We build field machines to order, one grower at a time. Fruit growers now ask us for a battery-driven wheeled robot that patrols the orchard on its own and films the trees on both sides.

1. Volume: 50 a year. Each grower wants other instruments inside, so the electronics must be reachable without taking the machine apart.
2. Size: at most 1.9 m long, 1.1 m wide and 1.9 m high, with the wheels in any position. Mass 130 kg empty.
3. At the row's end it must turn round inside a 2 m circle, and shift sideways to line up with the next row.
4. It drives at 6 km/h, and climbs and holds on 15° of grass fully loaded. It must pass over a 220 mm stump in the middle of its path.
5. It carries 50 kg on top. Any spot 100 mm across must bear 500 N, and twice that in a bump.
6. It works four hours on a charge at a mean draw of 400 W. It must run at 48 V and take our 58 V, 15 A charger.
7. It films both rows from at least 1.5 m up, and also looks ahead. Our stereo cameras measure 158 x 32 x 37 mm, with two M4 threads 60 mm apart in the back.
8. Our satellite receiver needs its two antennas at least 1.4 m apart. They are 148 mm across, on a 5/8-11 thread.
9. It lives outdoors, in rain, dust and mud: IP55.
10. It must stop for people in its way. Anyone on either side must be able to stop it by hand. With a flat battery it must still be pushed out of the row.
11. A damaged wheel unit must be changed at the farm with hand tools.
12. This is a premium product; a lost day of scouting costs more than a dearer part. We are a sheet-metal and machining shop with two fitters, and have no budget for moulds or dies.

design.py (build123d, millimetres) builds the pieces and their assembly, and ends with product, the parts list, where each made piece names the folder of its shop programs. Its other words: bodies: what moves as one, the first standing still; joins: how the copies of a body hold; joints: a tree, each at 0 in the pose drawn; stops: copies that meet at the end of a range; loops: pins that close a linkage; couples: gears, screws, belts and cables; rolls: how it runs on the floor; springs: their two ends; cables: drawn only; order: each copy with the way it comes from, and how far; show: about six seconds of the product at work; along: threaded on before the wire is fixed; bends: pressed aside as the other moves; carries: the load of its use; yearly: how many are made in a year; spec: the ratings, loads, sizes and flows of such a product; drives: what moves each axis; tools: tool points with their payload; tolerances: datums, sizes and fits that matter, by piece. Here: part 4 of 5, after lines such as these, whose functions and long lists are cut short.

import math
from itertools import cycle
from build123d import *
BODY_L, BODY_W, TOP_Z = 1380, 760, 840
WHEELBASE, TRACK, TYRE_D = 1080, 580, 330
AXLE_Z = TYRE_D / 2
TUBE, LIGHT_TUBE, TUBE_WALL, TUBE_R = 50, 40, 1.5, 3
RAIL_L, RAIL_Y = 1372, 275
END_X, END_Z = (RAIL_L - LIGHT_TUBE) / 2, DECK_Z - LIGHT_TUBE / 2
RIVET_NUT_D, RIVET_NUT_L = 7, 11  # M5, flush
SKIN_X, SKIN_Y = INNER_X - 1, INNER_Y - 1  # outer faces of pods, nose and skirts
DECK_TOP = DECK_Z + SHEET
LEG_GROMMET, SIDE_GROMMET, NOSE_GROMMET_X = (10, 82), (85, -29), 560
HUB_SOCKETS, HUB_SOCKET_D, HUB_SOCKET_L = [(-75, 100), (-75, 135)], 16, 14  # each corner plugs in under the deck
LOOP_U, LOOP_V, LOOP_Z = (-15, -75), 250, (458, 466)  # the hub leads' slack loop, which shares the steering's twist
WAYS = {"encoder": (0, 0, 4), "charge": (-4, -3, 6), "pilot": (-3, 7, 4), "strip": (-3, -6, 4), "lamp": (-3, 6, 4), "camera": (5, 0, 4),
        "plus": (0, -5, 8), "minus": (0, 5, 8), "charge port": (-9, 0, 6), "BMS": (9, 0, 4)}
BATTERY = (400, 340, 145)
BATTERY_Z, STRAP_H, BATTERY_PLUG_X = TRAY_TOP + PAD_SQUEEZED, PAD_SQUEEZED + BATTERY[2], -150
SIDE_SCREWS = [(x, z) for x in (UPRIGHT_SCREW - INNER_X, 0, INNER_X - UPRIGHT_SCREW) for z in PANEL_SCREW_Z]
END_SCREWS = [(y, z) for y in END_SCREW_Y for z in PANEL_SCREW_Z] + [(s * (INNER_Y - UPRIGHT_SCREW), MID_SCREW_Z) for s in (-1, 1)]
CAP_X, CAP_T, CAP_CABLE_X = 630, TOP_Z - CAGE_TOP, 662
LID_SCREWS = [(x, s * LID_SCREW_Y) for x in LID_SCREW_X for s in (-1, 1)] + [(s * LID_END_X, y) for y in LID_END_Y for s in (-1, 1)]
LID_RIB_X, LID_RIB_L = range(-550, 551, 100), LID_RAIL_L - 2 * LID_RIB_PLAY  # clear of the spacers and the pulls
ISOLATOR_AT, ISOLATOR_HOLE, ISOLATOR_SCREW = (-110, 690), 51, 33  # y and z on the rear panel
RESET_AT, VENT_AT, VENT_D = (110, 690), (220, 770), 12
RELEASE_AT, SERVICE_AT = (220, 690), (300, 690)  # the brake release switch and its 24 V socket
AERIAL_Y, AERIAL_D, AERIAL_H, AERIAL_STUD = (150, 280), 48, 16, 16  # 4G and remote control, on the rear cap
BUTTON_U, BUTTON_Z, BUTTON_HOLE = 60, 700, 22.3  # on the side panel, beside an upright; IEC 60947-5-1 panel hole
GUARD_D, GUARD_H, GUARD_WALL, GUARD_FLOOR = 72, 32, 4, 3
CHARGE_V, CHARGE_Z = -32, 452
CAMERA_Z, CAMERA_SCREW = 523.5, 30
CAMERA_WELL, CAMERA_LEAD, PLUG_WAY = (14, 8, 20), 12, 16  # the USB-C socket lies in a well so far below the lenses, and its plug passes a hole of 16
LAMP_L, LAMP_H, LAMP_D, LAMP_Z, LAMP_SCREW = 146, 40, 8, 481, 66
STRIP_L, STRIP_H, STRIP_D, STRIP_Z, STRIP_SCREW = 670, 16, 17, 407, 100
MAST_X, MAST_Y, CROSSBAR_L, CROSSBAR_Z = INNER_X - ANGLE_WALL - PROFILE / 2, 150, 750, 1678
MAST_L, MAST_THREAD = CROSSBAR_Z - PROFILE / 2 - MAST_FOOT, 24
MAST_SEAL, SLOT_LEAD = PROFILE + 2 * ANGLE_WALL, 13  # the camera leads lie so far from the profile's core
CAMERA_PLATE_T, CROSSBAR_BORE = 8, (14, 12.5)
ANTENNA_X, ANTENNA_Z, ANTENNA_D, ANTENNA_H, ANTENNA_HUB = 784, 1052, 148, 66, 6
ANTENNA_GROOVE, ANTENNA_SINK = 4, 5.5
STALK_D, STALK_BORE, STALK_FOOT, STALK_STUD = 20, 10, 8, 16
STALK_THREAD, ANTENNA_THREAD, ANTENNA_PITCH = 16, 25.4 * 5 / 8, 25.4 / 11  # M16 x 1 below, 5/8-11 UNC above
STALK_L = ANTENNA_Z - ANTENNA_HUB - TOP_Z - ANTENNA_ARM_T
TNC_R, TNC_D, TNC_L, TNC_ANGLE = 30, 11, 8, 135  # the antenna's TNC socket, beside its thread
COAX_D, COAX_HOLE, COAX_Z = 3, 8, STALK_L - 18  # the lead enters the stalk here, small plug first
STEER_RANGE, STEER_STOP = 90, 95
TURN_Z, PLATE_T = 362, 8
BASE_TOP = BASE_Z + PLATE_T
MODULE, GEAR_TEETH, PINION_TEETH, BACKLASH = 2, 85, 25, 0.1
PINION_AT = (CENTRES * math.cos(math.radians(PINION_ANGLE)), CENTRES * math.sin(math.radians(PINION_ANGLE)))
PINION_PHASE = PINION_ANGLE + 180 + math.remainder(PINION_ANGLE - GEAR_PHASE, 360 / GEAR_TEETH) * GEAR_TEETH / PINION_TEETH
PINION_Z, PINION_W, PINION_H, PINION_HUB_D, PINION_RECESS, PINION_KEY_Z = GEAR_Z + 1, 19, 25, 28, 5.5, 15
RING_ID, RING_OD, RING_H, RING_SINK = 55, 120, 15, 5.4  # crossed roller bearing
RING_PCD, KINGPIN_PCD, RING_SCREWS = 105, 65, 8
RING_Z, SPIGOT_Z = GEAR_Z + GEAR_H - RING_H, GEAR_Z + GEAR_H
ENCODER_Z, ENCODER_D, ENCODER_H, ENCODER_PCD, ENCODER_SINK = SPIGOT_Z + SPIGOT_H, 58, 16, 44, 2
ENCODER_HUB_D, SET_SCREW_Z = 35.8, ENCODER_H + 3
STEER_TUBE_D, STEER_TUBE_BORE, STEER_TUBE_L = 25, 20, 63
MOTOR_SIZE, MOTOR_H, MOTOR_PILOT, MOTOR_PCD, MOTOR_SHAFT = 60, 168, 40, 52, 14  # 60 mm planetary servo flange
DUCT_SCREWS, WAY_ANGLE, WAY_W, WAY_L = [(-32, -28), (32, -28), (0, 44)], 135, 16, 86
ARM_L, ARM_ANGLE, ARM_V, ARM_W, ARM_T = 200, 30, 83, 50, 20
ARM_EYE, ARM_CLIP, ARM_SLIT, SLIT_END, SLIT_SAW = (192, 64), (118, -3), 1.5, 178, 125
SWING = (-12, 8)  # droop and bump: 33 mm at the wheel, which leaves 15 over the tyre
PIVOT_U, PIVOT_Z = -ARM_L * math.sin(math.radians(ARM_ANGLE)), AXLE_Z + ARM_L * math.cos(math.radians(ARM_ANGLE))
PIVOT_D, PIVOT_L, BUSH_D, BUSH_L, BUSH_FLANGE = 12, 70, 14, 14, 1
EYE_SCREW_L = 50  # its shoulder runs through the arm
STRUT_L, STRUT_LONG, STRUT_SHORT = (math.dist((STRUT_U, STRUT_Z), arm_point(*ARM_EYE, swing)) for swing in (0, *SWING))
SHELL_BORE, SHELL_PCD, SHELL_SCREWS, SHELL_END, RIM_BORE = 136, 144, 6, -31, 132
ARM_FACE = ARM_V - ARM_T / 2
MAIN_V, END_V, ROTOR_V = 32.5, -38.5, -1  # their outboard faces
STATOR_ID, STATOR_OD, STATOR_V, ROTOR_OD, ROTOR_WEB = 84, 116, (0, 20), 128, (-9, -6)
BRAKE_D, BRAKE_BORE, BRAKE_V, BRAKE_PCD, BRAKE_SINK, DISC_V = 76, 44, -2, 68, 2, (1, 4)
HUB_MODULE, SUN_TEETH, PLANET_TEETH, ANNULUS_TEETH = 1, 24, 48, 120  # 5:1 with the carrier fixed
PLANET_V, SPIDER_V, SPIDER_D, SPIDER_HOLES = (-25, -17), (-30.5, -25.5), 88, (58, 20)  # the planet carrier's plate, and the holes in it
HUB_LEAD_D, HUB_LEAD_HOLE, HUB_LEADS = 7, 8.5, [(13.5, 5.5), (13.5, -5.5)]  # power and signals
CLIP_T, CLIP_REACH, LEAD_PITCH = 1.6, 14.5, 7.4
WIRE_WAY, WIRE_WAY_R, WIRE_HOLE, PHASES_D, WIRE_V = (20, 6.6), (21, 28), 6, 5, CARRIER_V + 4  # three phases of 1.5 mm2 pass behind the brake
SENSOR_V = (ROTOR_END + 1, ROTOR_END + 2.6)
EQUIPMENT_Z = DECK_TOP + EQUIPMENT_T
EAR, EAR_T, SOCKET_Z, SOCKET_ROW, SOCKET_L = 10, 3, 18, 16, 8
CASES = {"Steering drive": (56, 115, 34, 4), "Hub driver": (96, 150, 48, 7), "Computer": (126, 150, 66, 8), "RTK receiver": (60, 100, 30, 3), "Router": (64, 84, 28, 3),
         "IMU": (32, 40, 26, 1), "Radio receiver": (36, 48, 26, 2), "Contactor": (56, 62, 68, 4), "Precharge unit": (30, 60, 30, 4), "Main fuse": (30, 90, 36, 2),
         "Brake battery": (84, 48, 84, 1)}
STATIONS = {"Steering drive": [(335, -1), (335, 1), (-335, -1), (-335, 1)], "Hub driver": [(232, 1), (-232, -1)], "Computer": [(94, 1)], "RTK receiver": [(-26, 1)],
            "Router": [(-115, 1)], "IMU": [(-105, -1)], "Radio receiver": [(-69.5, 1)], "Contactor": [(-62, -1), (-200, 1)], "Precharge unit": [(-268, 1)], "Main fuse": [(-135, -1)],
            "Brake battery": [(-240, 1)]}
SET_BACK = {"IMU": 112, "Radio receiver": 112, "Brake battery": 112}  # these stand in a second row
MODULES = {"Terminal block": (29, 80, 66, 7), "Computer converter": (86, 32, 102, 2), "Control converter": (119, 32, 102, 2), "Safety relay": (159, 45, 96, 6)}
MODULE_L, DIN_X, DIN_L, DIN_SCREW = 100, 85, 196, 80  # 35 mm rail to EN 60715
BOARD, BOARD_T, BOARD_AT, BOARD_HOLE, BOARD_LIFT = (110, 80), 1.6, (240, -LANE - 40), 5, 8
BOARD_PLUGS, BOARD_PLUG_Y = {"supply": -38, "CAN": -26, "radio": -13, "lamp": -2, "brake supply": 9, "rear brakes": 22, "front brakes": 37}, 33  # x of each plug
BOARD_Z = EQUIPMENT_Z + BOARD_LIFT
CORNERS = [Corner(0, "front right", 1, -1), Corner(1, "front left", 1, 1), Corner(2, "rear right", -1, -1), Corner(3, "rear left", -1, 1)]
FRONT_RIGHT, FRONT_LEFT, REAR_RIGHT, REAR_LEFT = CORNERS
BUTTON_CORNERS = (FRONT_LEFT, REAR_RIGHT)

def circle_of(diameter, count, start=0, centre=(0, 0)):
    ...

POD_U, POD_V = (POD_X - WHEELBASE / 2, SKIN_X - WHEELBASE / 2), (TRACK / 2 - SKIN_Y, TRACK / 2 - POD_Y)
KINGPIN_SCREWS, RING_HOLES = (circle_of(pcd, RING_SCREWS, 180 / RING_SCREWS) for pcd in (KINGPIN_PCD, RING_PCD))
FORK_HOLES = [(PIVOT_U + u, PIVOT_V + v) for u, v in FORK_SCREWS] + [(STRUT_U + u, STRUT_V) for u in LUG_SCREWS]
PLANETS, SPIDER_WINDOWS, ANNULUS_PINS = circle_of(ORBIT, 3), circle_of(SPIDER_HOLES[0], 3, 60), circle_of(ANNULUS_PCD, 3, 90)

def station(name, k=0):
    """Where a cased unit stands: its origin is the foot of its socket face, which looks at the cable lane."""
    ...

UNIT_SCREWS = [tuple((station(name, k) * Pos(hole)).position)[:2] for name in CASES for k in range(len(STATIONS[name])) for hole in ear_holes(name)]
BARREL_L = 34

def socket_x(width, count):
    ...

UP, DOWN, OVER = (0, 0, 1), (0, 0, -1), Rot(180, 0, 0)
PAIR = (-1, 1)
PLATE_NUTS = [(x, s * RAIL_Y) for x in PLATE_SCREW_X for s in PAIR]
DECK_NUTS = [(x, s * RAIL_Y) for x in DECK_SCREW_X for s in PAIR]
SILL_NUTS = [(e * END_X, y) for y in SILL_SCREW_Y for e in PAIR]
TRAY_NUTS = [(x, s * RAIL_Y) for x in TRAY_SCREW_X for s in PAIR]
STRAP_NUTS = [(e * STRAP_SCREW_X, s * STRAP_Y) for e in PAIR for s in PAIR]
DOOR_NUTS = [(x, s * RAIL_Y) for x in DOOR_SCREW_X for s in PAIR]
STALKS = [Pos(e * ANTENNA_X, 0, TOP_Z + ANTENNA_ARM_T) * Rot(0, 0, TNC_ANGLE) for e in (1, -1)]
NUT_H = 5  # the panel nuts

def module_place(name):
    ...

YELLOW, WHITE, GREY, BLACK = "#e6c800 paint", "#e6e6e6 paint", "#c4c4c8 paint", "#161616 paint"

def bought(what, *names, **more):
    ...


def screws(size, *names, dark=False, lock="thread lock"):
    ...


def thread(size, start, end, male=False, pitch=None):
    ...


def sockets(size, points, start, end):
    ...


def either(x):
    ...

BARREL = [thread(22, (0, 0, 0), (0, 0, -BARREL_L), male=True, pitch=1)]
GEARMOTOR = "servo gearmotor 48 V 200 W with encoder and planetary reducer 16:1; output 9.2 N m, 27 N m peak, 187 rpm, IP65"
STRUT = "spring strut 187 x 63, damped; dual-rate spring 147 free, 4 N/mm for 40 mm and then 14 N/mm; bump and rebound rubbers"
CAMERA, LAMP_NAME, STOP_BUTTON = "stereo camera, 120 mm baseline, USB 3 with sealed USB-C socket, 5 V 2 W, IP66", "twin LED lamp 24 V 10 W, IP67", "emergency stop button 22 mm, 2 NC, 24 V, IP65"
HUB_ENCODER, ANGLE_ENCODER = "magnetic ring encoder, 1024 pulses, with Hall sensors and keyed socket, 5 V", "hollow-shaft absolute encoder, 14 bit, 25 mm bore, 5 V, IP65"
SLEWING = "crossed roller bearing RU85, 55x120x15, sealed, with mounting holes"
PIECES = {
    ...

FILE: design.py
    **bought("circlip DIN 472 62x2", "Main bearing circlip", material="spring steel", finish="blackened steel", flexible=True),
    **bought("radial shaft seal 45x58x7 with dust lip", "Shaft seal", material="rubber NBR", finish="black rubber"),
    **bought("radial shaft seal 30x40x4", "Grease seal", material="rubber NBR", finish="black rubber"),
    **bought("shim ring 8x12x0.5", "Planet shim", material="steel", finish="steel"),
    **bought("ORING 132x2", "Cover O-ring", material="rubber NBR"),
    **bought(GEARMOTOR, "Steering gearmotor", material="aluminium", finish="dark grey paint", grams=1600, threads=sockets(5, circle_of(MOTOR_PCD, 4, 45), 0, 10)),
    **bought(GEARMOTOR, "Gearmotor shaft", material="steel", finish="steel", grams=75, threads=sockets(5, [(0, 0)], PINION_RECESS + 0.3, PINION_RECESS + 13)),
    **bought(SLEWING, "Steering bearing inner ring", material="steel", finish="steel", grams=350, threads=sockets(5, KINGPIN_SCREWS, RING_H, 0)),
    **bought(SLEWING, "Steering bearing outer ring", material="steel", finish="steel", grams=640),
    **bought("V-ring seal VL-140", "Steering seal", material="rubber NBR", finish="black rubber"),
    **bought(ANGLE_ENCODER, "Steering encoder", material="aluminium", finish="black plastic", grams=60),
    **bought(ANGLE_ENCODER, "Steering encoder hub", material="aluminium", finish="aluminium", grams=25,
             threads=[thread(3, (0, -ENCODER_HUB_D / 2, SET_SCREW_Z), (0, -STEER_TUBE_D / 2, SET_SCREW_Z))]),
    **bought("buffer sleeve 8x14x18", "Stop buffer", material="TPU", finish="white plastic"),
    **bought(STRUT, "Strut cover", "Strut plunger", material="steel", finish="#242224 paint", grams=180),
    **bought(STRUT, "Strut spring", material="spring steel", finish="blackened steel", grams=135),
    **bought(STRUT, "Bump rubber", "Rebound rubber", material="rubber PU", finish="#d8c890 rubber", grams=7),
    **bought("flanged steel-backed PTFE bush 12x14x15", "Pivot bush", material="steel", finish="zinc steel"),
    **bought("shoulder screw ISO 7379 12x70 M10, zinc flake", "Pivot screw", material="steel", finish="black zinc flake steel",
             threads=[thread(10, (0, 0, -PIVOT_L), (0, 0, -PIVOT_L - 16), True)]),
    **bought("shoulder screw ISO 7379 8x50 M6, zinc flake", "Eye screw", material="steel", finish="black zinc flake steel",
             threads=[thread(6, (0, 0, -EYE_SCREW_L), (0, 0, -EYE_SCREW_L - 11), True)]),
    **bought("parallel key DIN 6885 A 5x5x14", "Pinion key", material="steel", finish="steel"),
    **bought("shaft end washer 5.5x20x2", "Pinion washer", material="stainless steel 304", finish="steel"),
    **bought("shaft end washer 4.3x16x1.5", "Axle washer", material="steel", finish="zinc steel"),
    **bought("P-clip for two 7 mm cables", "Lead clip", material="PA6", finish="black plastic"),

    **bought("LiFePO4 battery 48 V 40 Ah with BMS, CAN, protection, thermistors and a fused one-way charge port, IP65", "Battery", material="aluminium", finish="#30507a paint", grams=18500),
    **bought("servo drive 48 V 15 A, CAN", "Steering drive", material="aluminium", finish=BLACK, grams=240),
    **bought("dual-channel hub motor driver 48 V 2 x 30 A, CAN", "Hub driver", material="aluminium", finish=BLACK, grams=600),
    **bought("fanless GPU computer 12 V 40 W", "Computer", material="aluminium", finish="dark grey paint", grams=1300),
    **bought("dual-antenna RTK GNSS receiver, USB, 5 V 2 W", "RTK receiver", material="aluminium", finish="#2a5ca8 paint", grams=160),
    **bought("4G router 12 V 5 W, SMA aerial socket", "Router", material="aluminium", finish="dark grey paint", grams=140),
    **bought("inertial measurement unit, USB, 5 V", "IMU", material="aluminium", finish="#d06010 paint", grams=55),
    **bought("remote control receiver 5 V, SMA aerial socket", "Radio receiver", material="ABS", finish="black plastic", grams=35),
    **bought("DC contactor 48 V 125 A with mirror contact, 24 V coil", "Contactor", material="PA6", finish="white plastic", grams=380),
    **bought("precharge unit 48 V, resistor and 24 V coil output", "Precharge unit", material="aluminium", finish="aluminium", grams=70),
    **bought("fuse holder with 100 A 58 V fuse", "Main fuse", material="PA6", finish="red plastic", grams=80),
    **bought("LiFePO4 backup battery 24 V 2 Ah with charger for 24 V and a fused one-way output of 3 A", "Brake battery", material="ABS", finish="black plastic", grams=500),
    **bought("fused distribution terminal block 48 V 125 A, DIN rail clip", "Terminal block", material="PA6", finish="grey plastic", grams=340),
    **bought("DC converter 48 V to 12 V 120 W, DIN rail clip", "Computer converter", material="aluminium", finish="aluminium", grams=420),
    **bought("DC converter 48 V to 24 V 120 W, DIN rail clip", "Control converter", material="aluminium", finish="aluminium", grams=420),
    **bought("two-channel safety relay 24 V 6 A with contactor monitoring, DIN rail clip", "Safety relay", material="PA6", finish="yellow plastic", grams=220),
    **bought("DIN rail 35x7.5", "DIN rail", material="steel", finish="zinc steel"),
    **bought("battery isolator switch 48 V 125 A, IP66", "Isolator", material="PA6", finish="red plastic", grams=190, threads=sockets(4, either(ISOLATOR_SCREW), 0, 8)),
    **bought("lockable cam switch, 3 positions, 6 poles, 24 V 10 A, IP66", "Brake release switch", material="PA6", finish="black plastic", grams=120,
             threads=sockets(4, either(ISOLATOR_SCREW), 0, 8)),
    **bought("keyed socket 24 V 5 A with cap, IP67", "Service socket", material="PA6", finish="dark grey plastic", grams=25, threads=BARREL),
    **bought("keyed bulkhead socket M16 for a 12 mm plug, 60 V, 3 poles of 20 A or 10 poles of 2 A, IP67", "Hub socket", material="PA6", finish="black plastic", grams=12,
             threads=[thread(HUB_SOCKET_D, (0, 0, 0), (0, 0, -HUB_SOCKET_L), True, 1.5)]),
    **{name: {"bought": f"puck antenna {band} on an M16 stud, with gasket and SMA lead, IP67", "material": "ASA", "finish": "black plastic", "grams": 45,
              "threads": [thread(AERIAL_STUD, (0, 0, 0), (0, 0, -16), True, 1.5)]} for name, band in (("Router aerial", "4G"), ("Remote control aerial", "2.4 GHz"))},
    **bought("panel nut M16x1.5", "Hub socket nut", "Aerial nut", material="PA6", finish="black plastic", threads=[thread(HUB_SOCKET_D, (0, 0, 0), (0, 0, NUT_H), pitch=1.5)]),
    **bought("push button 22 mm, 24 V, IP65", "Reset button", material="PA6", finish="blue plastic", grams=30, threads=BARREL),
    **bought("charging socket 58 V 15 A with pilot contact and cap, IP67", "Charging socket", material="PA6", finish="dark grey plastic", grams=45, threads=BARREL),
    **bought(STOP_BUTTON, "Emergency stop switch", material="PA6", finish="grey plastic", grams=35, threads=BARREL),
    **bought(STOP_BUTTON, "Emergency stop button", material="PA6", finish="#c8101e plastic", grams=10),
    **bought("panel nut M22x1", "Panel nut", material="PA6", finish="black plastic", threads=[thread(22, (0, 0, 0), (0, 0, NUT_H), pitch=1)]),
    **bought(CAMERA, "Stereo camera", material="aluminium", finish="#1c1c1c paint", grams=220, threads=sockets(4, either(CAMERA_SCREW), 0, 10)),
    **bought(CAMERA, "Camera lens", material="glass", finish="#dcdcdc plastic", grams=3),
    **bought(LAMP_NAME, "Lamp", material="aluminium", finish="#e4e2dc paint", grams=90, threads=sockets(4, either(LAMP_SCREW), 0, LAMP_D - 1)),
    **bought(LAMP_NAME, "Lamp window", material="PC", finish="#b8b6b4 plastic", grams=2),
    **bought("safety contact edge 24 V on its aluminium rail, 670 long", "Contact strip", material="rubber EPDM", finish="#383838 rubber", grams=230,
             threads=sockets(4, either(STRIP_SCREW), 0, 8)),
    **bought("GNSS survey antenna, 5/8-11 mount, TNC socket, 5 V", "GNSS antenna", material="ASA", finish="#eeeeee plastic", grams=380,
             threads=[thread(ANTENNA_THREAD, (0, 0, -ANTENNA_HUB), (0, 0, STALK_STUD + 2 - ANTENNA_HUB), pitch=ANTENNA_PITCH)]),
    **bought("breather vent plug M12x1.5, IP67", "Breather vent", material="PA6", finish="black plastic", threads=[thread(VENT_D, (0, 0, 0), (0, 0, -10), True, 1.5)]),
    **bought("panel nut M12x1.5", "Vent nut", material="PA6", finish="black plastic", threads=[thread(VENT_D, (0, 0, 0), (0, 0, NUT_H), pitch=1.5)]),
    **bought("self-adhesive EPDM foam strip 20x6", "Lid gasket", material="foam", finish="black rubber", grams=70),  # four lengths with bonded ends, drawn as one
    **bought("bonded sealing washer for M4, 10 across", "Lid washer", material="stainless steel 304", finish="stainless steel"),
    **bought("sealed flush pull 110x58", "Lid pull", material="ASA", finish="#e6c800 plastic"),
    **bought("self-adhesive EPDM foam strip 40x3", "Battery pad", material="foam", finish="black rubber", grams=7),
    **bought("split cable sleeve 16x4x40", "Camera lead sleeve", material="rubber EPDM", finish="black rubber"),
    **bought("sealing sleeve for 7 mm cable in an 8.5 mm hole", "Hub lead sleeve", material="silicone", finish="black rubber"),
    **bought("cable bush for 5 mm cable in a 6 mm hole", "Stator wire bush", material="silicone", finish="black rubber"),
    **bought("split cable bush for 3 mm cable in an 8 mm hole", "Antenna lead bush", material="rubber EPDM", finish="black rubber"),
    **{name: {"bought": f"split sealing grommet for a 30 mm hole, {leads}", "material": "rubber EPDM", "finish": "black rubber"} for name, leads in (
        ("Leg grommet", "one cable of 4"), ("Socket grommet", "cables of 6 and 4"), ("Nose grommet", "three cables of 4"),
        ("Battery grommet", "cables of 8, 8, 6 and 4"))},
    **bought("neutral-cure silicone sealant, in a groove", "Groove seal", material="silicone", finish="black rubber"),
    **bought("spacer 4.3x8x4", "Lid spacer", material="stainless steel 304", finish="stainless steel"),
    **bought("ribbed end plug for 20 mm square tube", "Rib plug", material="LDPE", finish="#e6c800 plastic"),
    **bought("angle bracket 28x28x20", "Mast bracket", material="aluminium", finish="aluminium"),
    **bought("slot nut 8, M5", "Slot nut", material="steel", finish="zinc steel", threads=sockets(5, [(0, 0)], 1.5, -5)),
    **bought("knurled rivet nut M5, flush", "Deck rivet nut", "Tray rivet nut", "Bay rivet nut", "Nose rivet nut", material="steel", finish="zinc steel",
             threads=sockets(5, [(0, 0)], 0, -RIVET_NUT_L)),
    **bought("hexagon spacer M3x8, male and female", "Board spacer", material="brass", finish="brass",
             threads=[thread(3, (0, 0, 0), (0, 0, -6), True), *sockets(3, [(0, 0)], BOARD_LIFT, BOARD_LIFT - 6)]),

    **screws("ISO7380 M3x6", "Board screw"),
    **screws("ISO4026 M3x5", "Encoder set screw"),
    **screws("ISO7380 M4x8", "Side panel screw", "End panel screw", dark=True),
    **screws("ISO7380 M4x8", "Side sill screw", "Switch screw", "Pod screw", "Nose screw", "Fitting screw", "Front camera screw", "Cable cover screw", "Clip screw", "Axle screw",
             "Unit screw", "DIN rail screw"),
    **screws("ISO7380 M4x12", "Lid screw", lock="nylon locking patch"),
    **screws("ISO7380 M4x20", "Rim screw", dark=True),
    **screws("ISO7380 M5x12", "Tray screw", "Bay screw", "Deck screw", "Pinion screw", "Nose bracket screw"),
    **screws("ISO7380 M5x16", "End sill screw", "Equipment plate screw", "Gearmotor screw"),
    **screws("ISO4762 M3x20", "Encoder screw"),
    **screws("ISO4762 M3x25", "Brake screw"),
    **screws("ISO4762 M4x12", "Hub screw", dark=True),
    **screws("ISO4762 M4x16", "Mast camera screw", dark=True),
    **screws("ISO4762 M5x12", "Strap screw", "Slot screw", "Antenna arm screw", dark=True),
    **screws("ISO4762 M5x20", "Kingpin screw", "Carrier screw"),
    **screws("ISO4762 M5x25", "Ring screw"),
    **screws("ISO4762 M6x12", "Pad screw"),
    **screws("ISO4762 M6x40", "Pinch screw"),
    **screws("ISO4762 M8x25", "Mast bolt"),
    **screws("ISO4762 M8x45", "Crossbar bolt"),
    **screws("ISO10642 M3x10", "Gear cover screw"),
    **screws("ISO10642 M5x16", "Leg screw", "Bracket screw"),
    **screws("ISO10642 M8x25", "Camera plate screw"),
    **bought("ISO7040 M5", "Bracket nut"),
    **bought("ISO7040 M6", "Eye nut"),
    **bought("ISO7040 M10", "Pivot nut", finish="black zinc flake steel"),
    **bought("ISO2338 4x6", "Stator pin"),
    **bought("ISO2338 3x12", "Ring gear pin"),
    **bought("ISO2338 8x12", "Planet pin"),
    **bought("knurled dowel pin 6x12", "Pad dowel", material="stainless steel 420", finish="stainless steel"),
    **bought("knurled dowel pin 8x24, hardened", "Strut pin", material="steel", finish="black zinc flake steel"),
    **bought("knurled dowel pin 8x28, hardened", "Stop post", "Stop pin", material="stainless steel 420", finish="stainless steel"),
}

PER_CORNER = {"Steering stub": 2, "Pad screw": 4, "Pad dowel": 2, "Stop post": 2, "Gearmotor screw": 4, "Kingpin screw": RING_SCREWS, "Ring screw": RING_SCREWS, "Encoder screw": 2,
              "Cable cover screw": len(DUCT_SCREWS), "Leg screw": len(FORK_HOLES), "Pivot bush": 2, "Brake screw": 3, "Rotor bearing inner ring": 2, "Rotor bearing outer ring": 2,
              "Carrier screw": 3, "Hub lead sleeve": 2, "Cover O-ring": 2, "Ring gear pin": 3, "Gear cover screw": 3, "Hub screw": SHELL_SCREWS, "Rim screw": SHELL_SCREWS,
              **dict.fromkeys(("Planet gear", "Planet pin", "Planet shim", "Planet bearing inner ring", "Planet bearing outer ring"), len(PLANETS)), "Pod screw": 3, "Nose screw": 2}
HANDED = {"Turning plate": ("Turning plate A-1", "Turning plate B-1", "Turning plate B-2", "Turning plate A-2"), "Pod": ("Plain pod-1", "Mirrored pod-1", "Socket pod-1", "Plain pod-2")}
FRONT, REAR, LEFT, RIGHT = (1, 0, 0), (-1, 0, 0), (0, 1, 0), (0, -1, 0)


def copies(name, count, first=1):
    return [f"{name}-{k}" for k in range(first, first + count)]


def of(c, *names):
    """The copies of these pieces at one corner."""
    found = []
    for name in names:
        count = PER_CORNER.get(name, 1)
        found += [HANDED[name][c.index]] if name in HANDED else copies(name, count, c.index * count + 1)
    return found


def corner_bodies(c):
    members = {
        "leg": ("Turning plate", "Steering gear", "Steering bearing outer ring", "Ring screw", "Steering seal", "Steering tube", "Steering encoder hub", "Encoder set screw",
                "Stop pin", "Stop buffer", "Cable cover", "Cable cover screw", "Pivot bracket", "Strut lug", "Leg screw", "Pivot screw", "Pivot nut", "Strut pin"),
        "pinion": ("Gearmotor shaft", "Pinion key", "Pinion", "Pinion washer", "Pinion screw"),
        "arm": ("Swing arm", "Pivot sleeve", "Pivot bush", "Pinch screw", "Lead clip", "Clip screw", "Eye spacer", "Eye screw", "Axle", "Stator carrier", "Carrier screw",
                "Hub motor stator", "Hub lead sleeve", "Hub encoder", "Hub brake", "Brake screw", "Rotor bearing inner ring", "Rotor spacer", "Planet carrier", "Planet pin",
                "Planet shim", "Planet bearing inner ring", "End bearing inner ring", "Axle washer", "Axle screw", "Main bearing inner ring", "Stator pin", "Stator wire bush", "Eye nut"),
        "rotor": ("Rotor hub", "Hub motor rotor", "Brake disc", "Hub encoder ring", "Sun gear", "Rotor bearing outer ring"),
        "wheel": ("Hub shell", "Hub cover", "Gear cover", "Gear cover screw", "Rim ring", "Rim screw", "Ring gear", "Ring gear pin", "End bearing outer ring", "Main bearing outer ring",
                  "Main bearing circlip", "Shaft seal", "Grease seal", "Cover O-ring", "Hub screw", "Tyre"),
        "strut": ("Strut cover", "Bump rubber", "Rebound rubber"),
        "plunger": ("Strut plunger",)}
    planets = {f"{c.name} planet {k + 1}": list(pair) for k, pair in enumerate(zip(of(c, "Planet gear"), of(c, "Planet bearing outer ring")))}
    return {f"{c.name} {body}": of(c, *names) for body, names in members.items()} | planets


def strut_point(c, down):
    return tuple((c.strut * Pos(0, 0, -down)).position)


def corner_joints(c):
    def joint(name, on, moves, at, axis, kind="hinge", **more):
        return {"name": f"{c.name} {name}", "type": kind, "on": f"{c.name} {on}" if on else "frame", "moves": f"{c.name} {moves}", "at": at, "axis": axis, **more}

    stroke = tuple((Vector(strut_point(c, 0)) - Vector(strut_point(c, 1))).normalized())
    return [joint("steering", None, "leg", c.point(0, 0, RING_Z + RING_H / 2), UP, range=[-STEER_STOP, STEER_STOP]),
            joint("pinion", None, "pinion", c.point(*PINION_AT, BASE_TOP), UP),
            joint("suspension", "leg", "arm", c.point(PIVOT_U, ARM_V, PIVOT_Z), (0, -c.end, 0), range=list(SWING)),
            joint("strut eye", "leg", "strut", strut_point(c, 0), LEFT),
            joint("strut stroke", "strut", "plunger", strut_point(c, STRUT_L / 2), stroke, "slide", range=[STRUT_L - STRUT_LONG, STRUT_L - STRUT_SHORT]),
            joint("wheel", "arm", "wheel", c.point(0, 0, AXLE_Z), LEFT),
            joint("rotor", "arm", "rotor", c.point(0, ROTOR_V, AXLE_Z), LEFT),
            *[joint(f"planet {k + 1}", "arm", f"planet {k + 1}", tuple((c.hub * Pos(x, y, sum(PLANET_V) / 2)).position), LEFT) for k, (x, y) in enumerate(PLANETS)]]


def corner_stops(c):
    return [{"joint": f"{c.name} steering", "at": s * STEER_STOP, "between": [*of(c, "Stop buffer"), post]} for s, post in zip((-c.hand, c.hand), of(c, "Stop post"))] + [
        {"joint": f"{c.name} suspension", "at": swing, "between": of(c, "Strut plunger", "Strut cover")} for swing in SWING]


def corner_couples(c):
    return [{"follows": f"{c.name} pinion", "drive": f"{c.name} steering", "ratio": -GEAR_TEETH / PINION_TEETH, "between": of(c, "Pinion", "Steering gear")},
            *[{"follows": f"{c.name} planet {k + 1}", "drive": f"{c.name} wheel", "ratio": ANNULUS_TEETH / PLANET_TEETH, "between": [planet, *of(c, "Ring gear")]}
              for k, planet in enumerate(of(c, "Planet gear"))],
            {"follows": f"{c.name} rotor", "drive": f"{c.name} planet 1", "ratio": -PLANET_TEETH / SUN_TEETH, "between": of(c, "Sun gear", "Planet gear")[:2]}]


def corner_drives(c):
    return [{"joint": f"{c.name} steering", "by": of(c, "Steering gearmotor", "Gearmotor shaft"), "rated": 27, "peak": 90, "speed": 180},
            {"joint": f"{c.name} wheel", "by": of(c, "Hub motor stator", "Hub motor rotor"), "rated": 31, "peak": 50, "speed": 576, "brake": True}]


def joined(kind, first, others):
    return [[first, other, kind] for other in others]


def corner_joins(c):
    rail, pad = f"Chassis rail-{1 if c.side < 0 else 2}", of(c, "Steering pad")[0]
    pressed = {"Base plate": ("Pad dowel", "Stop post"), "Turning plate": ("Stop pin",), "Stop pin": ("Stop buffer",), "Steering gear": ("Steering tube", "Steering seal"),
               "Strut lug": ("Strut pin",), "Swing arm": ("Pivot sleeve",), "Pivot sleeve": ("Pivot bush",), "Axle": ("Hub lead sleeve",),
               "Stator carrier": ("Hub motor stator", "Stator wire bush"), "Rotor hub": ("Hub motor rotor", "Sun gear", "Rotor bearing outer ring"),
               "Planet carrier": ("Planet pin",), "Hub shell": ("Ring gear pin", "Grease seal", "Tyre"), "Gear cover": ("End bearing outer ring",),
               "Hub cover": ("Main bearing outer ring", "Shaft seal")}
    planets = (("Planet gear", "Planet bearing outer ring"), ("Planet pin", "Planet bearing inner ring"))
    return [*joined("weld", rail, of(c, "Steering stub", "Bay post")), *joined("weld", pad, of(c, "Steering stub")),
            *joined("weld", *of(c, "Bay post"), [f"Bay rail-{1 if c.side < 0 else 2}", f"Bay cross tube-{1 if c.end > 0 else 2}", f"Bay end-{1 if c.end > 0 else 2}"]),
            *joined("weld", *of(c, "Upright"), [f"{name}-{1 if c.side < 0 else 2}" for name in ("Side sill", "Top rail", "Lid ledge")]
                    + [f"{name}-{1 if c.end > 0 else 2}" for name in ("End sill", "End bar")]),
            *[join for name, parts in pressed.items() for join in joined("press", *of(c, name), of(c, *parts))],
            *[[a, b, "press"] for first, second in planets for a, b in zip(of(c, first), of(c, second))],
            [*of(c, "Axle", "Hub encoder"), "glue"], [*of(c, "Rotor hub", "Hub encoder ring"), "glue"], ["Deck-1", *of(c, "Motor collar"), "glue"],
            [*of(c, "Swing arm", "Axle"), "clamp"]]


def rivet_nuts(name, places, tubes):
    """Each nut sits in the right tube or the left one; in the end tubes, the front or the rear."""
    return [[tubes(x, y), nut, "press"] for nut, (x, y) in zip(copies(name, len(places)), places)]


def by_side(name, y):
    return f"{name}-{1 if y < 0 else 2}"


DECK_NUT_PLACES, TRAY_NUT_PLACES = PLATE_NUTS + DECK_NUTS + SILL_NUTS, TRAY_NUTS + STRAP_NUTS
JOINS = [
    *[join for rail in copies("Chassis rail", 2) for join in joined("weld", rail, copies("Cross tube", 2) + copies("End tube", 2))],
    *[join for bearer in copies("Battery bearer", 2) for join in joined("weld", bearer, copies("Bay cross tube", 2))],
    *[join for rail in copies("Top rail", 2) + copies("Lid ledge", 2) for join in joined("weld", rail, copies("Lid rail", 2))],
    *[[f"Top rail-{k}", f"Lid ledge-{k}", "weld"] for k in (1, 2)], *joined("glue", "Lid-1", copies("Lid rib", len(LID_RIB_X))),
    *joined("weld", "Front cap-1", ["End bar-1", "Lid rail-1"]), *joined("weld", "Rear cap-1", ["End bar-2", "Lid rail-2"]),
    *[join for k in (0, 1) for join in joined("weld", f"Bay side-{k + 1}", copies("Bay rib", 2, 2 * k + 1))],
    *[join for k in range(4) for join in joined("press", f"Bay rib-{k + 1}", copies("Rib plug", 2, 2 * k + 1))],
    *rivet_nuts("Deck rivet nut", DECK_NUT_PLACES, lambda x, y: by_side("Chassis rail", y) if abs(y) == RAIL_Y else by_side("End tube", -x)),
    *rivet_nuts("Tray rivet nut", TRAY_NUT_PLACES, lambda x, y: by_side("Bay rail" if abs(y) == RAIL_Y else "Battery bearer", y)),
    *rivet_nuts("Bay rivet nut", DOOR_NUTS, lambda x, y: by_side("Bay rail", y)),
    *[["DIN rail-1", f"{name}-1", "clamp"] for name in MODULES],  # by the module's own sprung clip, which is not drawn
    *joined("press", "End tube-1", ["Camera lead sleeve-1", *copies("Nose rivet nut", 2)]), *joined("glue", "Lid-1", ["Lid gasket-1", *copies("Lid pull", 2)]),
    *joined("glue", "Battery tray-1", copies("Battery pad", 2)), *joined("glue", "Front cap-1", copies("Mast seal", 2)),
    *joined("glue", "Deck-1", copies("Tab collar", 4)), *joined("press", "Lid gasket-1", copies("Lid spacer", len(LID_SCREWS))),
    *joined("press", "Deck-1", copies("Leg grommet", 4) + ["Socket grommet-1", "Nose grommet-1"]), ["Equipment plate-1", "Battery grommet-1", "press"],
    *[[f"Antenna arm-{k}", f"Groove seal-{k}", "glue"] for k in (1, 2)], *[[f"Antenna stalk-{k}", f"Antenna lead bush-{k}", "press"] for k in (1, 2)],
    *[join for c in CORNERS for join in corner_joins(c)]]


# ---- Order of assembly ----
def put(names, way=None, travel=None):
    step = {"put": [names] if isinstance(names, str) else names}
    return {**step, "from": way, "travel": travel} if way else step


def threaded_in(names, *path):
    """Its moves, from its place outward."""
    return {**put(names), "path": list(path)}


def poured(names):
    return {**put(names), "in_place": "poured"}


def group(name, *steps):
    return {"group": name, "steps": list(steps)}

def corner_steps(c):
    """One wheel corner, built on the bench and bolted under its pad."""
    def fit(name, way=None, travel=None):
        return put(of(c, name), way, travel)

    def bearing(name, way, travel, k=0):
        return put([of(c, f"{name} {side} ring")[k] for side in ("inner", "outer")], way, travel)

    def bench(name, *steps):
        return group(f"{c.name} {name}", *steps)

    def built(name, way, travel):
        return put(f"@{c.name} {name}", way, travel)

    inboard, outboard = c.way(0, 1, 0), c.way(0, -1, 0)
    sin, cos = math.sin(math.radians(ARM_ANGLE)), math.cos(math.radians(ARM_ANGLE))
    down_arm, up_arm, behind_arm = c.way(sin, 0, -cos), c.way(-sin, 0, cos), c.way(-cos, 0, -sin)
    down_strut = tuple(Vector(strut_point(c, 1)) - Vector(strut_point(c, 0)))
    key_side = c.way(math.cos(math.radians(PINION_PHASE)), math.sin(math.radians(PINION_PHASE)), 0)
    pin_side = tuple((c.hub * Pos(0, 1)).position - c.hub.position)
    planets = [f"planet {k + 1}" for k in range(len(PLANETS))]
    gear_ring, motor_ring = of(c, "Cover O-ring")
    # Every tight ring is pressed by itself on the bench. The hub then slides together, and its gears are meshed in view.
    return [
        bench("rotor", fit("Rotor hub"), fit("Sun gear", outboard, 18), bearing("Rotor bearing", inboard, 15), bearing("Rotor bearing", inboard, 10, 1),
              fit("Hub motor rotor", inboard, 25), fit("Hub encoder ring", inboard, 8)),
        bench("stator", fit("Stator carrier"), fit("Stator pin", pin_side, 8), fit("Stator wire bush", up_arm, 8), fit("Hub motor stator", outboard, 28)),
        bench("hub cover", fit("Hub cover"), bearing("Main bearing", outboard, 20), fit("Main bearing circlip", outboard, 6), fit("Shaft seal", inboard, 10), put(motor_ring, outboard, 8)),
        bench("shell", fit("Hub shell"), fit("Grease seal", inboard, 55), fit("Ring gear pin", outboard, 22), fit("Ring gear", outboard, 18)),
        *[bench(name, put(of(c, "Planet gear")[k]), bearing("Planet bearing", outboard, 10, k)) for k, name in enumerate(planets)],
        bench("planets", fit("Planet carrier"), fit("Planet pin", inboard, 8), fit("Planet shim", inboard, 10), *[built(name, inboard, 10) for name in planets]),
        bench("gear cover", fit("Gear cover"), bearing("End bearing", inboard, 16), put(gear_ring, inboard, 8)),
        bench("hub", fit("Axle"), fit("Hub lead sleeve", inboard, 100), built("hub cover", outboard, 95), built("stator", outboard, 75), fit("Carrier screw", outboard, 70),
              fit("Hub encoder", outboard, 60), put(of(c, "Hub brake", "Brake disc"), outboard, 65), fit("Brake screw", outboard, 30), built("rotor", outboard, 65),
              fit("Rotor spacer", outboard, 45), built("shell", outboard, 80), fit("Hub screw", inboard, 15), built("planets", outboard, 25), fit("Axle washer", outboard, 5),
              fit("Axle screw", outboard, 12), built("gear cover", outboard, 20), fit("Gear cover screw", outboard, 14), fit("Tyre", outboard, 95), fit("Rim ring", outboard, 10),
              fit("Rim screw", outboard, 24)),
        bench("arm", fit("Swing arm"), fit("Pivot sleeve", outboard, 30), *[put(bush, way, 18) for bush, way in zip(of(c, "Pivot bush"), (inboard, outboard))]),
        bench("gearmotor", put(of(c, "Steering gearmotor", "Gearmotor shaft")), fit("Pinion key", key_side, 8)),
        bench("steering drive", fit("Base plate"), fit("Pad dowel", UP, 15), fit("Stop post", DOWN, 12), built("gearmotor", UP, 35), fit("Gearmotor screw", DOWN, 20),
              fit("Pinion", DOWN, 25), fit("Pinion washer", DOWN, 8), fit("Pinion screw", DOWN, 18)),
        bench("corner", fit("Turning plate"), fit("Pivot bracket", DOWN, 10), fit("Strut lug", DOWN, 10), fit("Leg screw", UP, 20), fit("Stop pin", UP, 12), fit("Stop buffer", UP, 25),
              fit("Steering gear", UP, 25), fit("Steering tube", UP, 25), bearing("Steering bearing", UP, 60), fit("Ring screw", UP, 35), fit("Steering seal", UP, 45),
              fit("Kingpin spigot", UP, 50), built("steering drive", UP, 65), fit("Kingpin screw", UP, 25), put(of(c, "Steering encoder", "Steering encoder hub"), UP, 25),
              fit("Encoder screw", UP, 25), fit("Encoder set screw", outboard, 8), built("arm", down_arm, 50), fit("Pivot screw", inboard, 90), fit("Pivot nut", outboard, 18),
              put(of(c, "Strut cover", "Strut plunger", "Strut spring", "Bump rubber", "Rebound rubber"), down_strut, 25), fit("Strut pin", inboard, 28),
              fit("Eye spacer", c.way(1, 0, 0), 25), fit("Eye screw", inboard, 65), fit("Eye nut", outboard, 15), fit("Cable cover", DOWN, 10), fit("Cable cover screw", DOWN, 12),
              fit("Lead clip", outboard, 10), fit("Clip screw", outboard, 12), built("hub", outboard, 60), fit("Pinch screw", behind_arm, 50)),
        built("corner", DOWN, 200), fit("Pad screw", UP, 16)]


def pod_steps(c):
    steps = [put(of(c, "Pod"))]
    if c is REAR_RIGHT:
        steps += [put("Charging socket-1", REAR, 40), put("Panel nut-3", FRONT, 35)]
    fitted = [group(f"{c.name} pod", *steps), put(f"@{c.name} pod", c.way(0, -1, 0), 240)] if len(steps) > 1 else [put(of(c, "Pod"), c.way(0, -1, 0), 240)]
    return fitted + [put(of(c, "Pod screw"), DOWN, 12)]


def camera_steps(k, way):
    return [group(f"camera {k}", put(f"Stereo camera-{k}"), put(copies("Camera lens", 2, 2 * k - 1), way, 6)), put(f"@camera {k}", way, 10)]


def side_steps(k, way, back):
    button = 3 - k  # the left one is the first
    return [group(f"bay side {k}", put(f"Bay side-{k}"), put(copies("Bay rib", 2, 2 * k - 1), way, 10), put([f"Rib plug-{4 * k - 3}", f"Rib plug-{4 * k - 1}"], REAR, 15),
                  put([f"Rib plug-{4 * k - 2}", f"Rib plug-{4 * k}"], FRONT, 15)),
            put(f"@bay side {k}", DOWN, 12),             group(f"side panel {k}", put(f"Side panel-{k}"), put(f"Stop guard-{button}", way, 10),
                  put([f"Emergency stop switch-{button}", f"Emergency stop button-{button}"], way, 70), put(f"Panel nut-{button}", back, 35)),
            put(f"@side panel {k}", way, 40), put(copies("Side panel screw", len(SIDE_SCREWS), (k - 1) * len(SIDE_SCREWS) + 1), way, 12)]


def mast_steps(k, side):
    steps = [group(f"mast post {k}", put(f"Mast post-{k}"), put(f"Slot nut-{2 * k}", DOWN, 290), put(f"Slot nut-{2 * k - 1}", DOWN, 40)), put(f"@mast post {k}", UP, 320)]
    for n, rise in ((2 * k - 1, 100), (2 * k, -100)):
        bracket, screw, nut = (threaded_in(f"{name}-{n}", first, (0, 0, rise), (100, 0, 0))
                               for name, first in (("Mast bracket", (-3, -3 * side, 0)), ("Slot screw", (0, -15 * side, 0)), ("Bracket nut", (-12, 0, 0))))
        steps += [bracket, screw, put(f"Bracket screw-{n}", FRONT, 20), nut]
    return steps + [put(f"Mast seal-{k}", UP, MAST_L)]


# The hub lies by its arm while its two leads are passed up the steering tube, plugs first, and are laid under cover and clip.
# The other cables go in before the panels; the order lists no cables
ORDER = [
    put("Chassis rail-1"), put(copies("Cross tube", 2) + copies("End tube", 2), LEFT, 20), put("Chassis rail-2", LEFT, 20), put(copies("Bay post", 4) + copies("Steering stub", 8), DOWN, 20),
    put(copies("Steering pad", 4) + copies("Bay cross tube", 2), DOWN, 60), put(copies("Bay rail", 2) + copies("Battery bearer", 2), DOWN, 60), put(copies("Bay end", 2), UP, 230),
    put(copies("Deck rivet nut", len(DECK_NUT_PLACES)) + copies("Tray rivet nut", len(TRAY_NUT_PLACES)), UP, 15),
    put(copies("Bay rivet nut", len(DOOR_NUTS)) + copies("Nose rivet nut", 2), DOWN, 15),
    put("Battery tray-1", RIGHT, 600), put(copies("Tray screw", 4) + copies("Battery pad", 2), UP, 15), put("Battery-1", UP, 230), put(copies("Battery strap", 2), UP, 230),
    put(copies("Strap screw", 4), UP, 15), put("Camera lead sleeve-1", FRONT, 45),
    *[step for c in CORNERS for step in corner_steps(c)],
    group("deck", put("Deck-1"), put(copies("Hub socket", 8), UP, 18), put(copies("Hub socket nut", 8), DOWN, 15)),
    put("@deck", UP, 70), put(copies("Deck screw", 4) + copies("Leg grommet", 4) + ["Socket grommet-1", "Nose grommet-1"], UP, 15),
    put(copies("Motor collar", 4) + copies("Tab collar", 4), UP, 45),
    group("equipment", put("Equipment plate-1"), put(["DIN rail-1", "Battery grommet-1"], UP, 10), put(copies("DIN rail screw", 2), UP, 12),
          *[put(f"{name}-1", FRONT, DIN_L) for name in MODULES], put([f"{name}-{k + 1}" for name in STATIONS for k in range(len(STATIONS[name]))], UP, 10),
          put(copies("Unit screw", len(UNIT_SCREWS)) + copies("Board spacer", 4), UP, 12),
          put("Controller board-1", UP, 10), put(copies("Board screw", 4), UP, 10)),
    put("@equipment", UP, 20), put(copies("Equipment plate screw", len(PLATE_NUTS)), UP, 20),
    group("cage", put("Upright-1"), put(["Side sill-1", "Top rail-1"], REAR, 20), put("Upright-3", REAR, 20), put("Lid ledge-1", LEFT, 40),
          put(copies("End sill", 2) + copies("End bar", 2) + copies("Lid rail", 2), LEFT, 20), put("Lid ledge-2", LEFT, 20),
          put(["Side sill-2", "Top rail-2"], LEFT, 20), put("Upright-2", FRONT, 20), put("Upright-4", REAR, 20), put(["Front cap-1", "Rear cap-1"], UP, 10),
          put(["Router aerial-1", "Remote control aerial-1"], UP, 20), threaded_in(copies("Aerial nut", 2), (0, 0, -70), (80, 0, 0))),
    put("@cage", UP, 120), put(copies("Side sill screw", 6), DOWN, 12),
    *[threaded_in([f"End sill screw-{k}", f"End sill screw-{k + 2}"], (0, 0, 70), (60 * end, 0, 0)) for k, end in ((1, -1), (2, 1))],
    *mast_steps(1, -1), *mast_steps(2, 1), threaded_in(copies("Mast bolt", 2), (0, 0, -70), (60, 0, 0)),
    group("lamp", put("Lamp-1"), put(copies("Lamp window", 2), FRONT, 10)),
    group("nose", put("Nose panel-1"), put("@lamp", FRONT, 10), put("Contact strip-1", FRONT, 10), put("Nose bracket-1", REAR, 10), put(copies("Fitting screw", 4), REAR, 12),
          *camera_steps(1, FRONT), put(copies("Front camera screw", 2), REAR, 12)),
    put("@nose", FRONT, 260), put("Tail panel-1", REAR, 260), put(copies("Nose screw", 8), DOWN, 12), put(copies("Nose bracket screw", 2), DOWN, 120),
    *side_steps(1, RIGHT, LEFT), *side_steps(2, LEFT, RIGHT), put(copies("Bay screw", len(DOOR_NUTS)), DOWN, 15),
    *[step for c in CORNERS for step in pod_steps(c)],
    put("Crossbar-1", UP, 10), put(copies("Crossbar bolt", 2), UP, 60),
    *[step for k, way, back in ((1, RIGHT, LEFT), (2, LEFT, RIGHT)) for step in (put(f"Camera plate-{k}", way, 10), put(f"Camera plate screw-{k}", way, 30), *camera_steps(k + 1, way),
                                                                                put(copies("Mast camera screw", 2, 2 * k - 1), back, 20))],
    group("rear panel", put("Rear panel-1"), put(["Isolator-1", "Brake release switch-1", "Reset button-1", "Service socket-1", "Breather vent-1"], REAR, 50),
          put(copies("Switch screw", 4) + ["Panel nut-4", "Panel nut-5", "Vent nut-1"], FRONT, 35)),
    put("@rear panel", REAR, 50), put("Front panel-1", FRONT, 10),
    put(copies("End panel screw", len(END_SCREWS)), FRONT, 12), put(copies("End panel screw", len(END_SCREWS), len(END_SCREWS) + 1), REAR, 12),
    put(copies("Antenna arm", 2), UP, 10), put(copies("Antenna arm screw", 8) + copies("Antenna stalk", 2), UP, 20), put(copies("GNSS antenna", 2), UP, 20),
    put(copies("Antenna lead bush", 2), (*circle_of(2, 1, TNC_ANGLE)[0], 0), 8), poured(copies("Groove seal", 2)),
    group("lid", put("Lid-1"), put("Lid gasket-1", DOWN, 12), put(copies("Lid spacer", len(LID_SCREWS)), DOWN, 10), put(copies("Lid pull", 2), UP, 28),
          put(copies("Lid rib", len(LID_RIB_X)), DOWN, 30)),
    put("@lid", UP, 30), put(copies("Lid washer", len(LID_SCREWS)), UP, 5), put(copies("Lid screw", len(LID_SCREWS)), UP, 15)]


# ---- Cables ----
PLUG_Z = EQUIPMENT_Z + SOCKET_Z
TRACKS = cycle([(y, PLUG_Z + lift) for lift in (0, 9, 18) for y in range(-44, 45, 11)])
RED, BLUE, GREEN, DARK, ORANGE = "red rubber", "blue rubber", "green rubber", "black rubber", "orange rubber"


def lead(d, finish, corners):
    """A cable along its corners, each a point of the frame or a body and its point, with bends of 3.2 diameters."""
    corners = [corner if isinstance(corner[0], str) else ("frame", corner) for corner in corners]
    points = [Vector(point) for _, point in corners]
    ways = [(b - a).normalized() for a, b in zip(points, points[1:])]
    through = [(corners[0][0], points[0], ways[0])]
    for (body, _), point, before, after in zip(corners[1:], points[1:], ways, ways[1:]):
        cut = 3.2 * d * math.tan(math.radians(before.get_angle(after)) / 2)
        through += [(body, point - before * cut, before), (body, point + after * cut, after)] if cut > 1 else [(body, point, after)]
    through.append((corners[-1][0], points[-1], ways[-1]))
    return {"d": d, "finish": finish, "through": [[body, [round(v, 2) for v in point], [round(v, 3) for v in way]] for body, point, way in through]}


def wire(d, finish, start, end):
    """From one end to the other by way of the cable lane, where it takes the next track."""
    y, z = next(TRACKS)
    if abs(start[-1][0] - end[-1][0]) < 7 * d:
        return lead(d, finish, [*start, (start[-1][0], 0.6 * start[-1][1], start[-1][2]), (end[-1][0], 0.6 * end[-1][1], end[-1][2]), *reversed(end)])
    return lead(d, finish, [*start, (start[-1][0], y, z), (end[-1][0], y, z), *reversed(end)])


def plug(name, socket, k=0):
    if name in MODULES:
        _, width, _, count = MODULES[name]
        return [tuple((module_place(name) * Pos(socket_x(width, count)[socket % count], -SOCKET_L, SOCKET_Z + socket // count * SOCKET_ROW)).position)]
    width, _, _, count = CASES[name]
    reach = [SOCKET_L, SOCKET_L + SET_BACK[name]] if name in SET_BACK else [SOCKET_L]
    return [tuple((station(name, k) * Pos(socket_x(width, count)[socket], -y, SOCKET_Z)).position) for y in reach]


def board_plug(name):
    x, y = BOARD_AT[0] + BOARD_PLUGS[name], BOARD_AT[1] + BOARD_PLUG_Y
    return [(x, y, BOARD_Z + BOARD_T), (x, y, PLUG_Z + 18)]


def through(grommet_at, name):
    return grommet_at[0] + WAYS[name][0], grommet_at[1] + WAYS[name][1]


def hub_lead(c, k):
    """The power lead or the signal lead: out of the hub, up the arm, along the slot in the turning plate, up the steering axis, and round a slack loop to its socket."""
    def on_arm(along, across):
        return f"{c.name} arm", tuple(c.on_arm(along, across, v).position)

    x, y = HUB_LEADS[k]
    s = c.hand * math.copysign(1, y)
    v, lane, slot = ARM_FACE - (HUB_LEAD_D + CLIP_T) / 2, ARM_CLIP[1] - CLIP_REACH + s * LEAD_PITCH / 2, TURN_Z + HUB_LEAD_D / 2 + 0.2
    beside = circle_of(s * LEAD_PITCH, 1, WAY_ANGLE - 90)[0]
    entry, axis = (circle_of(2 * r, 1, WAY_ANGLE, beside)[0] for r in (WAY_L + 4, -4.5))
    loop = [axis, (LOOP_U[0], LOOP_V), (LOOP_U[1], LOOP_V), HUB_SOCKETS[k]]
    return [*[(f"{c.name} arm", tuple((c.hub * Pos(x, y, z)).position)) for z in ((WIRE_V, SENSOR_V[1] + 4)[k], v)], on_arm(ARM_CLIP[0] + 20, lane), on_arm(ARM_CLIP[0] - 23, lane),
            *[(f"{c.name} leg", c.point(*point, slot)) for point in (entry, axis)], *[c.point(*point, LOOP_Z[k]) for point in loop], c.point(*HUB_SOCKETS[k], DECK_TOP - HUB_SOCKET_L)]


def corner_cables(c):
    encoder = [c.point(0, ENCODER_D / 2 + 5, ENCODER_Z + ENCODER_H / 2 + 2), *[c.point(*through(LEG_GROMMET, "encoder"), z) for z in (ENCODER_Z + ENCODER_H / 2 + 2, PLUG_Z)]]
    motor = [c.point(*PINION_AT, BASE_TOP + MOTOR_H + z) for z in (10, 42)]
    in_hub = lambda *points: [(f"{c.name} arm", tuple((c.hub * Pos(point)).position)) for point in points]
    onward = lambda k: [c.point(*HUB_SOCKETS[k], z) for z in (DECK_TOP + 8, PLUG_Z + 18)]
    return [lead(PHASES_D, ORANGE, in_hub((STATOR_OD / 2 - 8, 0, WIRE_V), (WIRE_WAY_R[1], 0, WIRE_V), (*HUB_LEADS[0], WIRE_V))),  # the three phases, in their sleeving
            lead(1.5, BLUE, in_hub((BRAKE_BORE / 2, 0, SENSOR_V[1] + 4), (BRAKE_BORE / 2 - 3, 0, SENSOR_V[1]))),
            *[lead(HUB_LEAD_D, DARK, hub_lead(c, k)) for k in (0, 1)],
            *[wire(HUB_LEAD_D, DARK, onward(k), plug("Hub driver", 1 + c.index % 2 + 4 * k, c.index // 2)) for k in (0, 1)],
            wire(6, ORANGE, motor, plug("Steering drive", 1, c.index)),
            wire(4, GREEN, encoder, plug("Steering drive", 2, c.index)),
            wire(6, RED, plug("Terminal block", 7 + c.index), plug("Steering drive", 0, c.index))]


def stop_lead(c):
    return [c.point(BUTTON_U, (TRACK - BODY_W) / 2 - GUARD_FLOOR + BARREL_L, BUTTON_Z), c.point(BUTTON_U, 0, BUTTON_Z), c.point(20, 0, PLUG_Z + 50)]


def nose_lead(name, z, well=0):
    x, y = through((NOSE_GROMMET_X, 0), name)
    return [(SKIN_X + well, 0, z), (END_X - LIGHT_TUBE, 0, z), (x, y, z), (x, y, PLUG_Z + 30), (NOSE_GROMMET_X - 60, 15 * y or 75, PLUG_Z + 30)]


def mast_lead(s):
    """In the crossbar's lower slot, then down the post's outer slot."""
    y, z = s * (MAST_Y + SLOT_LEAD), CROSSBAR_Z - SLOT_LEAD
    return [(MAST_X, s * (CROSSBAR_L / 2 + CAMERA_PLATE_T + CAMERA_WELL[2]), z), (MAST_X, y, z), (MAST_X, y, 740), (MAST_X, y + s * 30, 700), (NOSE_GROMMET_X, y, 660)]


def antenna_lead(e):
    """From the TNC socket into the side of the stalk, down it, and along the arm's groove."""
    stalk, groove = STALKS[e < 0], TOP_Z + ANTENNA_GROOVE / 2
    above = [tuple((stalk * Pos(r, 0, z)).position) for r, z in ((TNC_R, STALK_L + ANTENNA_HUB - TNC_L), (TNC_R, COAX_Z), (-3, COAX_Z))]
    return above + [(e * x, y, z) for x, y, z in [(ANTENNA_X + 3, 0, groove), (CAP_CABLE_X - 5, 0, groove), (CAP_CABLE_X - 5, 0, 780), (600, 70, 660)]]


def aerial_lead(k):
    return [(-CAP_CABLE_X, AERIAL_Y[k], z) for z in (TOP_Z - 16, 795)] + [(-450, AERIAL_Y[k] / 2, 700)]


def switch_lead(at, y, z=0):
    """From the back of a rotary switch on the rear panel."""
    return [(x, at[0] + y, at[1] + z) for x in (45 - BODY_L / 2, -480 + y)]


def battery_lead(pole, top):
    return [(*through((BATTERY_PLUG_X, 0), pole), z) for z in (BATTERY_Z + BATTERY[2] + 14, top)]


def charge_lead(name):
    v = SIDE_GROMMET[1] + WAYS[name][1]
    return [REAR_RIGHT.point(POD_U[1] - BARREL_L, v, CHARGE_Z), *[REAR_RIGHT.point(*through(SIDE_GROMMET, name), z) for z in (CHARGE_Z, PLUG_Z + 20)], REAR_RIGHT.point(5, v, PLUG_Z + 20)]


RESET_LEAD = [(x, *RESET_AT) for x in (BARREL_L - BODY_L / 2, -500)]
RELEASE_LEADS = [switch_lead(RELEASE_AT, y, z) for y, z in circle_of(32, 7)]
SERVICE_LEAD = [(BARREL_L - BODY_L / 2, *SERVICE_AT), (-600, *SERVICE_AT), (-600, *RELEASE_LEADS[0][0][1:]), RELEASE_LEADS[0][0]]
STOP_INPUTS = [*map(stop_lead, BUTTON_CORNERS), nose_lead("strip", STRIP_Z), RESET_LEAD, charge_lead("pilot"), RELEASE_LEADS[1], plug("Contactor", 3, 0), plug("Contactor", 3, 1)]
CAN_BUS = [board_plug("CAN"), plug("Computer", 1), plug("Steering drive", 3, 0), plug("Steering drive", 3, 1), plug("Hub driver", 3, 0), plug("Hub driver", 3, 1),
           plug("Steering drive", 3, 3), plug("Steering drive", 3, 2), battery_lead("BMS", PLUG_Z + 45)]

# Supply rails
#   48 V, 100 A: battery > main fuse > isolator > terminal block, in single cores of 16 mm2. Both converters join here, each by a fuse of its own.
#   48 V motor bus, 100 A: terminal block > contactor 1 > contactor 2 > terminal block, fused 40 A to each hub driver and 15 A to each steering drive, in cables of 2 x 6 and 2 x 1.5 mm2.
#     The precharge unit bridges contactor 2 only, and closes it once the bus is up. The drives take 56 A at their rated torques; the controller holds their sum to 90 A.
#   Charging, 58 V 15 A: socket > the battery's own charge port, which works with the isolator off and leaves the socket's pins dead.
#   12 V, 10 A: computer converter > computer and router. The computer gives 5 V over USB to the three cameras, the IMU and the RTK receiver, which feeds both antennas.
#   24 V, 5 A: control converter > safety relay, brake release switch and controller board. The board makes 5 V for the radio receiver, and switches the lamp.
#     Its plugs differ in series or pin count, so that no lead fits a socket with another pin-out.
# Drives
#   Hub motors (9 A rated, limited to 15 A for 50 N m): a lead of 3 x 1.5 mm2 each; their encoders and brakes: a lead of ten cores each. Both plug in under the deck,
#     and go on to a channel of the front or the rear hub driver. The 550 mm from turning plate to socket twist by 175 degrees a metre at full lock.
#   Brakes (24 V, 0.54 A each): four outputs of the controller board, fed through the safety relay, and passed on by the release switch and the hub drivers' plugs.
#   Steering gearmotors (5 A rated, 14 A at peak) and steering encoders: a lead each to that corner's steering drive.
#   CAN runs from the board through the computer and all six drives to the battery; the board and the battery terminate it.
# Stop circuit
#   Both stop buttons and the contact strip are two-channel inputs of the safety relay. It drops both contactors and the brakes' supply, and the reset button restarts it
#     only if both mirror contacts have closed. A charger's plug in the socket, or the release switch turned, holds it off.
#   To push the robot, the release switch lifts all four brakes from the control converter or, with a dead battery, from the brake battery.
#     That one's lead also brings it the converter's 24 V, which keeps it charged. If it is flat too, the service socket takes 24 V from outside.
#   The front camera slows and stops the robot ahead of an obstacle; the contact strip is the last resort at creeping speed.
# Radio
#   The router and the radio receiver each have a coaxial lead to an aerial on the rear cap, outside the metal box.
# A lead of several cores is drawn as one cable, without its plugs. In the lane the cables are tied into a loom; the ties are not drawn
CABLES = [
    lead(8, RED, battery_lead("plus", PLUG_Z + 10) + plug("Main fuse", 1)),
    lead(8, DARK, battery_lead("minus", PLUG_Z + 30) + [(plug("Terminal block", 5)[0][0], 5, PLUG_Z + 30)] + plug("Terminal block", 5)),
    wire(8, RED, plug("Main fuse", 0), switch_lead(ISOLATOR_AT, -12)), wire(8, RED, switch_lead(ISOLATOR_AT, 12), plug("Terminal block", 4)),
    wire(8, RED, plug("Terminal block", 3), plug("Contactor", 0)), wire(8, RED, plug("Contactor", 1), plug("Contactor", 1, 1)), wire(8, RED, plug("Contactor", 0, 1), plug("Terminal block", 2)),
    *[wire(3, colour, plug("Precharge unit", k), plug("Contactor", k, 1)) for k, colour in enumerate((RED, RED, BLUE))],
    wire(6, RED, charge_lead("charge"), battery_lead("charge port", PLUG_Z + 55)),
    *[wire(10, RED, plug("Terminal block", 11 + k), plug("Hub driver", 0, k)) for k in (0, 1)],
    wire(4, RED, plug("Terminal block", 6), plug("Computer converter", 0)), wire(4, RED, plug("Terminal block", 13), plug("Control converter", 1)),
    wire(4, BLUE, plug("Computer converter", 1), plug("Computer", 0)), wire(4, BLUE, plug("Computer converter", 2), plug("Router", 0)),
    wire(4, BLUE, plug("Control converter", 3), plug("Safety relay", 0)), wire(4, BLUE, plug("Control converter", 0), board_plug("supply")),
    *[wire(4, BLUE, plug("Safety relay", 1 + k), end) for k, end in enumerate((plug("Contactor", 2), plug("Precharge unit", 3), board_plug("brake supply")))],
    *[wire(4, "yellow rubber", end, plug("Safety relay", 4 + k)) for k, end in enumerate(STOP_INPUTS)],
    *[cable for c in CORNERS for cable in corner_cables(c)],
    lead(4, BLUE, SERVICE_LEAD), wire(4, BLUE, plug("Control converter", 2), RELEASE_LEADS[2]),
    *[wire(4, BLUE, board_plug(name), RELEASE_LEADS[3 + k]) for k, name in enumerate(("front brakes", "rear brakes"))],
    *[wire(4, BLUE, RELEASE_LEADS[5 + k], plug("Hub driver", 4, k)) for k in (0, 1)],
    *[wire(4, "purple rubber", a, b) for a, b in zip(CAN_BUS, CAN_BUS[1:])],
    wire(4, BLUE, nose_lead("lamp", LAMP_Z), board_plug("lamp")), wire(3, DARK, plug("Radio receiver", 0), board_plug("radio")),
    *[wire(4, DARK, end, plug("Computer", 5 + k)) for k, end in enumerate((nose_lead("camera", CAMERA_Z - CAMERA_LEAD, CAMERA_WELL[2]), mast_lead(-1), mast_lead(1)))],
    *[wire(4, DARK, plug(name, socket), plug("Computer", 2 + k)) for k, (name, socket) in enumerate((("RTK receiver", 1), ("IMU", 0), ("Router", 1)))],
    *[wire(COAX_D, DARK, antenna_lead(e), plug("RTK receiver", 1 + e)) for e in PAIR],
    wire(COAX_D, DARK, aerial_lead(0), plug("Router", 2)), wire(COAX_D, DARK, aerial_lead(1), plug("Radio receiver", 1)),
    wire(4, BLUE, plug("Brake battery", 0), switch_lead(RELEASE_AT, 0))]


def seats(*features):
    """Round seats about a piece's z: diameter, height, band and, of a ground or fine-turned one, its Ra."""
    return {"general": "ISO 2768-mK",
            "features": [{"at": (0, diameter / 2, z), "size": band, "position": 0.04, "ra": ra[0] if ra else 1.6} for diameter, z, band, *ra in features]}
